**0.6 mL snap-cap microcentrifuge tube: product brief**

**Who and why**
- Molecular biology labs mix, heat, freeze, store and spin small samples in single-use tubes.
- They need a clear tube with a press-shut cap that cannot be lost or swapped between samples.

**Capacity and use**
- Holds 0.6 mL below the shut cap, marked every 0.1 mL to within 5%.
- Pellet and last drop gather at one point.
- One hand works the cap: at most 40 N to shut, 20 N to open, for 20 openings.
- Writing area on the side at least 5 x 12 mm.
- A needle up to 1.2 mm can enter through the shut cap.

**Must fit**
- Existing racks, blocks and rotors of the 0.5 mL class: 8.1 mm holes, with the tube hanging by its rim.
- Body up to 7.9 mm, rim 9.5 to 10.5 mm, rim to tip 30 to 32 mm.

**Loads and environment**
- Spun full at 14,000 x g.
- Tight at 50 kPa inside pressure.
- Stored full at -80 °C and thawed before opening.
- Autoclaved open at 121 °C.
- Holds aqueous samples; wiped with ethanol or dilute bleach.

**Business**
- 50 million a year, sold non-sterile in bags.
- Factory cost at most 0.6 US cents each, bagged.
- Empty mass at most 0.65 g.

**Maker**
- A moulder of laboratory disposables.
- Budget for one production tool. Line staff inspect and bag only.

# The design

**What the hole and the rotor leave me**

The 8.1 mm hole fixes most of the outside. I make the body 7.8 mm under the rim, the rim 10 mm, and the length 30.8 mm. Everything else must fit inside that envelope or stay above the hole.

The heaviest load is the spin. A full tube weighs about 0.55 + 0.6 = 1.15 g, so at 14,000 x g it pulls on its seat with 0.00115 x 14,000 x 9.81 = 158 N. The cap sees far less. At 50 kPa over a 6.4 mm bore the push is 0.05 x 32 = 1.6 N. Freezing is harder on it, because 0.6 mL of water grows by about 54 µL and squeezes the air left under the cap.

**One piece or two**

A separate cap, pushed on or screwed on, would be easy to seal. It also needs a second tool, and somebody or something to fit it. At 3 s each, capping 50 million by hand takes about 42,000 hours. The brief has one tool, no assembly staff and 0.6 cents to spend. So tube, strap and cap are one moulding, made with the cap lying open beside the mouth. That also keeps the cap captive.

The strap then chooses the material. Polystyrene is clear but would crack at the fold and soften in the autoclave. Polycarbonate survives 121 °C but makes a poor living hinge. Clear medical polypropylene folds repeatedly, takes the autoclave, and stands ethanol and dilute bleach. Its price is brittleness in deep cold, which is why the cap may be worked only after thawing.

**Getting 0.6 mL into a 7.8 mm body**

A cone over the full length would gather the pellet well, but with this bore it holds only about 0.44 mL below the cap's plug. I keep the cone to the lowest 12 mm, at 9.5 degrees a side with a 2 mm round tip, and run a nearly straight barrel above it.

The wall is 0.7 mm. At 1.0 mm the space under the plug falls to about 0.51 mL and the mass rises to about 0.68 g, so both targets fail. With 0.7 mm, the 0.6 mL level stands 26.8 mm above the tip and the plug ends at 28.2 mm. That leaves 1.4 mm of head space.

Is 0.7 mm enough in the rotor? The liquid's pressure times radius peaks about 10.5 mm up the cone, where some 16 mm of liquid lies above. That gives 2.2 MPa, and 2.2 x 2.7 / 0.7 is about 9 MPa of hoop stress. The barrel hangs 158 N on 15.4 mm² of wall, or about 10 MPa. Polypropylene yields near 30 MPa.

The flange is worse. Taken as a plain ledge loaded at the middle of its seat, 0.6 mm out from the barrel, a 1.2 mm flange bends at about 17 MPa. At 0.8 mm it would reach about 38 MPa, so 1.2 mm it is.

**A seal that also clicks**

A solid plug would be stiff, so the barrel would have to take most of the squeeze, and the thick section would sink in moulding. I make the plug hollow: 2.6 mm high, with a wall of about 0.57 mm at the neck and 0.7 mm at the bead. It can spring inward, and pressure in the tube swells it tighter.

The bead is 6.5 mm across and the land it presses on is 6.4 mm, so it bears on one unbroken circle. Above the land a ring narrows the bore to 6.36 mm, and the bead clicks past it. The ring's crest lies 1.6 mm below the rim, which is 0.4 mm below the flange, where the barrel can give. Passing it squeezes the bead 0.07 mm a side. On a 3.2 mm radius that is 2.2%, shared between plug and barrel.

I estimate a radial load of about 93 N at the crest. Friction of 0.25 turns that into 23 N, and the slope of the lead-in brings it to about 27 N. A ring 0.04 mm high would squeeze the bead 0.09 mm a side. That would raise shutting to about 35 N and opening to about 22 N, over the 20 N allowed. So the ring stays only 0.02 mm high. The mouth leads in from about 7 mm in one arc down to the crest, and a 45 degree chamfer on the plug's nose helps it find the bore. The plate landing on the rim is the stop.

**The strap**

When shut, the outer faces of flange and cap plate lie 1.2 + 1.5 = 2.7 mm apart, so the fold is a loop of about 1.2 mm radius. A strap 0.8 mm thick all along would stretch by about 40% at its skin. I scoop it to a 0.3 mm web, where the stretch is at least 0.15 / 1.2, about 12%. That is past yield, so the web takes a set at the first fold and bends easily afterwards. Its full bending moment is only 30 x 3.5 x 0.3² / 4 = 2.4 N mm.

The scoop is 4.4 mm long, because half a turn at 1.2 mm uses 3.8 mm. The plug's axis stands 17 mm from the tube's, which starts the loop clear of the flange.

**What thumb, pen and needle need**

The cap plate runs on into a tab that overhangs the flange by 2.6 mm, bevelled so that a thumbnail gets under it. Round the plug the plate is cored 0.6 mm deep, leaving 0.9 mm and a rim that lands on the tube. The recess stops short of the tab, where the opening load passes. In the plug's centre the plate thins to a 0.3 mm membrane, flat over 2.5 mm, for the needle.

The writing patch is an area 0.05 mm proud, 14 mm long and at least 5.6 mm across. Its frosting, which lets ink hold, isn't in the model yet. The six graduations sit on the far side, and the tube is turned to read them: from the front, the frosting will cover the short marks at 0.3 and 0.5 mL. They alternate short and long, and each is placed at the height computed for its volume.

**One tool, one flat parting**

A 32-cavity injection tool at 10 s a shot gives 11,500 tubes an hour, so a year's volume takes about 4,300 hours. The undersides of flange, strap and cap share one plane, and that is the parting. The body below it forms in an unsplit cavity, with no seam down the barrel. The barrel has 0.7 degrees of draft. The gate goes on the tip, so melt flows evenly round the core.

The bead is an undercut of 0.3 mm on a 6.2 mm neck, just under 5%. It can be stripped warm once the pin has left the plug's hollow and the lip is free to bend in. The graduations are 0.04 mm proud. They squeeze out of the cavity and come free after at most 0.04 / tan 0.7° = 3.3 mm of draw.

Nothing is bought or assembled. The cavity leaves, the plug's pin draws, the tube is stripped from its core, samples are tested, and the rest are bagged open. The user makes the first fold.

**Check against the brief**

- Capacity: met, about 0.64 mL below the shut plug.
- Marks within 5%: to be tested. They are placed exactly on paper, but 5% of the lowest is only 0.24 mm of height.
- Pellet and last drop: met by the cone and round tip.
- Fit: met as drawn. The body is 7.85 mm over the patch, the rim 10 mm, the length 30.8 mm. The 0.05 mm left below 7.9 mm must cover the spread in moulding. The moulder has to confirm that before release, or the barrel must be drawn slimmer. Only the 0.2 mm radius under the flange grows wider, at the hole's edge, where the tube stops anyway.
- Shutting at 40 N: to be tested. My estimate is 27 N, but friction could move it between 23 and 32 N.
- Opening at 20 N: to be tested. I estimate 33 N to pull the plug straight out. With the strap's loop as fulcrum, (17 - 3.8) / 2 = 6.6 mm from the plug's axis, that is 33 x 6.6 / 12.7 = 17 N at the bevel's root; if the plate tips on the flange's edge instead, it is 33 x 5 / 11.1 = 15 N. The worse case counts, and it leaves little for friction above my 0.25. The price of the low ring is a softer click and a cap that holds less firmly.
- 20 openings: to be tested. The web also keeps its set, so a freed cap swings only part way back and the thumb does the rest.
- Writing area: met for size, 5.6 mm wide at its narrowest and almost 14 mm long. The cavity's texture must still be specified.
- Needle: met for size. The membrane does not reseal.
- 14,000 x g: to be tested; the highest stress I work out is 17 MPa.
- 50 kPa: to be tested for leaks. The 1.6 N push is far below the 93 x 0.05 / 0.07 x 0.25 = 17 N of friction that the land alone gives. The seal depends on holding the 0.1 mm between bead and land in every cavity.
- -80 °C full: to be tested. At an estimated 1.5 bar, the ice pushes the cap with 5 N.
- Wiping and aqueous samples: met by the material, which resists water, ethanol and dilute bleach.
- Autoclave: to be tested, with the tube open. Polypropylene melts well above 121 °C, but the heat may shrink or warp bead and land, so their fit must be measured afterwards.
- Mass: met, 0.55 g.
- Cost: not costed, so 0.6 cents isn't shown. Resin, machine time, the tool's share and bagging have to be added up before release. One piece, one tool, no assembly and a thin wall all serve it.

design.py (build123d, millimetres) builds the pieces and their assembly, and ends with product, the parts list, where each made piece names the folder of its shop programs. Its other words: bodies: what moves as one, the first standing still; holds_by: the pair that keeps a setting, or hand, or load; stops: copies that meet at the end of a range; order: each copy with the way it comes from, and how far; show: about six seconds of the product at work; stands: false if it is held, hung or bolted down; tube: a soft hose that may be pinched shut; limbs: a latch, tab or flap that bends as part of its piece; yearly: how many are made in a year; spec: the ratings, loads, sizes and flows of such a product.

FILE: design.py
from math import atan2, cos, degrees, pi, radians, sin, tan

from build123d import *


# Body: the 0.6 mL size of the standard "tube 0.5", which hangs by its flange in an 8.1 hole
LENGTH, WALL = 30.8, 0.7
BARREL_D, BARREL_DRAFT = 7.8, 0.7
CONE_ANGLE, TIP_R, SHOULDER_R = 9.5, 2, 6
FLANGE_D, FLANGE_T = 10, 1.2
DRAFT, EDGE_R = 3, 0.2

# Mouth
BORE_D = BARREL_D - 2 * WALL  # sealing land, 0.1 under the bead
MOUTH_D = 7  # one arc leads in from here to the ring's crest
RING_DEPTH, RING_BACK = 1.6, 0.2  # the crest, and the short back flank that the shut bead lies behind
RING_H = 0.02  # over the land; a higher ring makes the cap heavy to open

# Writing patch in front, graduations behind
PATCH_ARC, PATCH_L, PATCH_H = 96, 14, 0.05
MARK_W, MARK_H = 0.3, 0.04  # engraved in the cavity, so they stand proud; low enough to slip out of it
MARK_MIDDLE, SHORT_MARK, LONG_MARK = 60, 35, 50  # degrees round from the strap
MARKS = {100: SHORT_MARK, 200: LONG_MARK, 300: SHORT_MARK, 400: LONG_MARK, 500: SHORT_MARK, 600: LONG_MARK}  # microlitres

# Strap with its living hinge
STRAP_T, WEB_T, SCOOP_L = 0.8, 0.3, 4.4
STRAP_W, STRAP_R = 3.5, 0.1

# Cap
CAP_X, CAP_D, CAP_T = 17, 10, 1.5
TAB_L, BEVEL_L, BEVEL_LAND = 7.6, 1.5, 0.5
TAB_ANGLE, TAB_R = 20, 1.2  # the tab's outline
RECESS_DEPTH = 0.6  # leaves a rim along the plate's edge
RECESS_D, RECESS_W, RECESS_ARC = 7.7, 1, 250  # the recess's plan

# Plug
PLUG_H, PLUG_DRAFT = 2.6, 0.5
NECK_D, NECK_H, BLEND_R = 6.2, 0.9, 3
BEAD_D, BEAD_H, BEAD_R = 6.5, 2, 0.3
NOSE_ANGLE = 45  # lead-in chamfer, from the bead to the plug's end
HOLLOW_D, HOLLOW_R = 5.1, 0.5  # leaves a thin wall that springs
MEMBRANE_D, MEMBRANE_T = 3, 0.3  # piercing port

UNDERSIDE = LENGTH - FLANGE_T  # common to flange, strap and cap
CAP_FACE = UNDERSIDE + CAP_T  # lands on the rim
HINGE_X, HINGE_Z = CAP_X / 2, (LENGTH + CAP_FACE) / 2  # the one pivot that takes the cap from flat to shut
TAB_END = CAP_X + TAB_L


def slope(angle):
    return tan(radians(angle))


class Skin:
    """One face of the wall: a round tip, the cone tangent to it, and a drafted barrel of diameter d at height top."""

    barrel, cone = slope(BARREL_DRAFT), slope(CONE_ANGLE)

    def __init__(self, tip_r, d, top):
        self.tip_r = tip_r
        self.pole = Vector(0, TIP_R - tip_r)
        self.nose = Vector(tip_r * cos(radians(CONE_ANGLE)), TIP_R - tip_r * sin(radians(CONE_ANGLE)))
        rise = (d / 2 - (top - self.nose.Y) * self.barrel - self.nose.X) / (self.cone - self.barrel)
        self.shoulder = self.nose + Vector(rise * self.cone, rise)

    def at(self, z):
        """Radius and height of the face at z."""
        rise = z - self.shoulder.Y
        return self.shoulder + Vector(rise * (self.barrel if rise > 0 else self.cone), rise)

    def level(self, microlitres):
        """Height to which this volume fills it."""
        r, h = self.shoulder.X, self.nose.Y - self.pole.Y
        above = microlitres - pi * h**2 * (self.tip_r - h / 3) - pi * (r**3 - self.nose.X**3) / (3 * self.cone)
        taper = self.barrel if above > 0 else self.cone
        return self.shoulder.Y + ((r**3 + 3 * above * taper / pi) ** (1 / 3) - r) / taper


OUTSIDE = Skin(TIP_R, BARREL_D, UNDERSIDE)
INSIDE = Skin(TIP_R - WALL, BORE_D, LENGTH - BEAD_H)


def corners(sketch, *points):
    return [sketch.vertices().sort_by_distance(point)[0] for point in points]


def upper_edges(part):
    """The edges that don't reach the parting line."""
    return [edge for edge in part.edges() if edge.bounding_box().min.Z > UNDERSIDE + EDGE_R]


def wall_section():
    """Tip, cone, barrel and flange, with the lead-in and the retaining ring."""
    rim = (FLANGE_D / 2 - FLANGE_T * slope(DRAFT), LENGTH)
    mouth, crest = (MOUTH_D / 2, LENGTH), (BORE_D / 2 - RING_H, LENGTH - RING_DEPTH)
    ring_foot = INSIDE.at(LENGTH - RING_DEPTH - RING_BACK)
    with BuildSketch() as section:
        with BuildLine():
            RadiusArc(OUTSIDE.pole, OUTSIDE.nose, -OUTSIDE.tip_r)
            Polyline(OUTSIDE.nose, OUTSIDE.shoulder, OUTSIDE.at(UNDERSIDE), (FLANGE_D / 2, UNDERSIDE), rim, mouth)
            TangentArc(crest, mouth, tangent=(0, 1))
            TangentArc(crest, ring_foot, tangent=(0, -1))
            Polyline(ring_foot, INSIDE.shoulder, INSIDE.nose)
            RadiusArc(INSIDE.nose, INSIDE.pole, INSIDE.tip_r)
            Line(INSIDE.pole, OUTSIDE.pole)
        make_face()
        fillet(corners(section, OUTSIDE.shoulder, INSIDE.shoulder), SHOULDER_R)
        fillet(corners(section, rim, mouth, OUTSIDE.at(UNDERSIDE)), EDGE_R)
    return section.sketch


def cap_outline():
    """A disc whose flanks run on into the lift tab."""
    x, y = CAP_D / 2 * sin(radians(TAB_ANGLE)), CAP_D / 2 * cos(radians(TAB_ANGLE))
    end = y - (TAB_L - x) * slope(TAB_ANGLE)
    with BuildSketch() as outline:
        with BuildLine():
            ThreePointArc((x, y), (-CAP_D / 2, 0), (x, -y))
            FilletPolyline((x, -y), (TAB_L, -end), (TAB_L, end), (x, y), radius=TAB_R)
        make_face()
    return outline.sketch


def plug_section():
    """The plug's outside: root fillet, neck, a gentle swell to the sealing bead, and the chamfered nose."""
    neck, root = (NECK_D / 2, NECK_H), (NECK_D / 2 + NECK_H * slope(PLUG_DRAFT), EDGE_R)
    foot = (root[0] + EDGE_R, 0)
    swell = degrees(atan2((BEAD_D - NECK_D) / 2, BEAD_H - NECK_H))
    with BuildSketch() as section:
        with BuildLine():
            bead = CenterArc((BEAD_D / 2 - BEAD_R, BEAD_H), BEAD_R, -swell, swell + NOSE_ANGLE)
            nose = bead @ 1 + Vector(-slope(NOSE_ANGLE), 1) * (PLUG_H - (bead @ 1).Y)
            Polyline(bead @ 1, nose, (0, PLUG_H), (0, 0), foot)
            RadiusArc(foot, root, EDGE_R)
            Polyline(root, neck, bead @ 0)
        make_face()
        fillet(corners(section, neck), BLEND_R)
    return section.sketch


def hollow_section():
    """The plug's inside: membrane, cone through the plate, and a drafted bore."""
    floor, waist = (MEMBRANE_D / 2, MEMBRANE_T - CAP_T), (HOLLOW_D / 2 - PLUG_H * slope(PLUG_DRAFT), 0)
    with BuildSketch() as section:
        Polygon((0, MEMBRANE_T - CAP_T), floor, waist, (HOLLOW_D / 2, PLUG_H), (0, PLUG_H), align=None)
        fillet(corners(section, floor, waist), HOLLOW_R)
    return section.sketch


def strap():
    """A flat band, scooped down to the hinge's web, its long edges rounded against tearing."""
    with BuildPart() as band:
        with BuildSketch(Plane.XY.offset(UNDERSIDE)):
            with Locations((HINGE_X, 0)):
                Rectangle(CAP_X - BARREL_D, STRAP_W)
        extrude(amount=STRAP_T, taper=DRAFT)
        with BuildSketch(Plane.XZ):
            with BuildLine():
                left, right = [(HINGE_X + side * SCOOP_L / 2, UNDERSIDE + STRAP_T) for side in (-1, 1)]
                ThreePointArc(left, (HINGE_X, UNDERSIDE + WEB_T), right)
                Line(right, left)
            make_face()
        extrude(amount=STRAP_W, both=True, mode=Mode.SUBTRACT)
        fillet([edge for edge in upper_edges(band) if abs(edge.center().Y) > STRAP_W / 4], STRAP_R)
    return band.part


def cap_plate():
    """Bevelled for a thumbnail at the tab, and cored out round the plug where the tab's load doesn't pass."""
    with BuildPart() as plate:
        with BuildSketch(Plane.XY.offset(UNDERSIDE)):
            with Locations((CAP_X, 0)):
                add(cap_outline())
        extrude(amount=CAP_T, taper=DRAFT)
        with BuildSketch(Plane.XZ):
            Polygon((TAB_END - BEVEL_L, CAP_FACE), (TAB_END, UNDERSIDE + BEVEL_LAND), (TAB_END, CAP_FACE), align=None)
        extrude(amount=CAP_D / 2, both=True, mode=Mode.SUBTRACT)
        fillet(upper_edges(plate), EDGE_R)
        with BuildSketch(Plane.XY.offset(CAP_FACE)):
            SlotArc(CenterArc((CAP_X, 0), RECESS_D / 2, 180 - RECESS_ARC / 2, RECESS_ARC), RECESS_W)
        extrude(amount=-RECESS_DEPTH, taper=DRAFT, mode=Mode.SUBTRACT)
        fillet(plate.edges(Select.LAST).group_by(Axis.Z)[0], EDGE_R)
    return plate.part


def make_tube():
    with BuildPart() as tube:
        # Body
        with BuildSketch(Plane.XZ):
            add(wall_section())
        revolve(axis=Axis.Z)

        # Strap and cap plate, with radii where they meet
        add([strap(), cap_plate()])
        fillet(tube.edges(Select.NEW), EDGE_R)

        with BuildSketch(Plane.XZ.rotated((0, 0, -90 - PATCH_ARC / 2))):
            foot, head, proud = OUTSIDE.at(UNDERSIDE - PATCH_L), OUTSIDE.at(UNDERSIDE), Vector(PATCH_H, 0)
            Polygon(foot - proud, foot + proud, head + proud, head - proud, align=None)
        revolve(axis=Axis.Z, revolution_arc=PATCH_ARC)

        # Graduations: a low round rib at the level of each volume
        for microlitres, arc in MARKS.items():
            level, proud = INSIDE.level(microlitres), Vector(MARK_H, 0)
            with BuildSketch(Plane.XZ.rotated((0, 0, MARK_MIDDLE - arc / 2))):
                with BuildLine():
                    below, above = [OUTSIDE.at(level + side * MARK_W) - 3 * proud for side in (-1, 1)]
                    ThreePointArc(below, OUTSIDE.at(level) + proud, above)
                    Line(above, below)
                make_face()
            revolve(axis=Axis.Z, revolution_arc=arc)

        # Plug, hollow down to the piercing membrane
        plug_plane = Plane.XZ.shift_origin((CAP_X, 0, CAP_FACE))
        plug_axis = Axis(plug_plane.origin, (0, 0, 1))
        with BuildSketch(plug_plane):
            add(plug_section())
        revolve(axis=plug_axis)
        with BuildSketch(plug_plane):
            add(hollow_section())
        revolve(axis=plug_axis, mode=Mode.SUBTRACT)
    return tube.part


if __name__ == "__main__":
    tube = make_tube()
    assembly = Compound(children=[
        Location((0, 0, 0)) * tube,  # Tube-1
    ])

SHUT, AJAR, BACK = 180, 150, -102  # the plate lands on the rim; the plug is clear of the mouth; the tab is bent back to the barrel
SNAP = ["cap", "Tube-1"]  # the bead against ring and land
FLANGE_EDGE = [0, -FLANGE_D / 2, UNDERSIDE + FLANGE_T / 2]
DROP = UNDERSIDE  # into a hole, until the flange rests

product = {
    "name": "0.6 mL snap-cap microcentrifuge tube",
    "yearly": 50_000_000,
    "pieces": {"Tube": {"folder": "tube", "material": "PP medical", "finish": "clear"}},
    "bodies": {"tube": ["Tube-1"]},
    "limbs": [{"name": "cap", "of": "Tube-1", "box": [[HINGE_X, -CAP_D, UNDERSIDE - 1], [TAB_END + 1, CAP_D, CAP_FACE + PLUG_H + 1]],
               "at": [HINGE_X, 0, HINGE_Z], "axis": [0, -1, 0], "range": [BACK, SHUT], "holds_by": SNAP}],  # held only when shut
    "stops": [{"joint": "cap", "at": SHUT, "between": SNAP}],
    "order": [{"put": ["Tube-1"]}],
    "show": [{"move": {"cap": AJAR}, "seconds": 1.8}, {"move": {"cap": SHUT}, "seconds": 0.6}, {"move": {"cap": SHUT}, "seconds": 1.4},
             {"move": {"cap": AJAR}, "seconds": 0.4}, {"move": {"cap": 0}, "seconds": 1.8}],
    "stands": False,
    "spec": {
        "size": [TAB_END + FLANGE_D / 2, FLANGE_D, CAP_FACE + PLUG_H], "grams": 0.55,
        "mates": [["Tube-1", "tube 0.5"]],
        # Autoclaved open, thawed before the cap is worked, and spun shut
        "wetted": ["Tube-1"], "meets": ["water", "ethanol", "bleach", "autoclave"], "range_c": [-80, 121], "bar": 0.5, "rcf": 14000,
        # The web keeps a set from its first fold: it swings the freed cap only part way back, and the thumb does the rest
        "acts": [
            {"act": "tube into rack", "mate": "tube 0.5 hole", "from": 0, "to": DROP, "grip": "Tube-1", "at": FLANGE_EDGE, "hold": "rack",
             "by": ["weight", "flange on the rack"], "curve": [[0, -0.01], [DROP - 0.1, -0.01], [DROP, 0.5]], "source": "worked"},
            {"act": "snap cap close", "joint": "cap", "from": 0, "to": SHUT, "grip": "cap", "at": [CAP_X, 0, UNDERSIDE], "hold": "Tube-1", "by": [SNAP],
             "curve": [[0, 0], [30, 0.3], [168, 0.3], [171, 3], [173, 19], [175, 27], [177, 23], [178, 15], [179.5, 10], [SHUT, 15]], "source": "worked"},
            {"act": "tube from hole", "mate": "tube 0.5 hole", "from": 0, "to": DROP, "grip": "Tube-1", "at": FLANGE_EDGE, "hold": "rotor",
             "by": ["weight"], "curve": [[0, 0], [0.1, 0.01], [DROP, 0.01]], "source": "worked"},
            {"act": "snap cap open", "joint": "cap", "from": SHUT, "to": 0, "grip": "cap", "at": [TAB_END - BEVEL_L, 0, CAP_FACE], "hold": "Tube-1", "by": [SNAP],
             "curve": [[SHUT, 9], [178, 17], [176, 9], [174, 4], [171, 0.4], [165, -0.15], [120, 0], [90, 0.15], [0, 0.15]], "source": "worked"},
        ],
    },
}
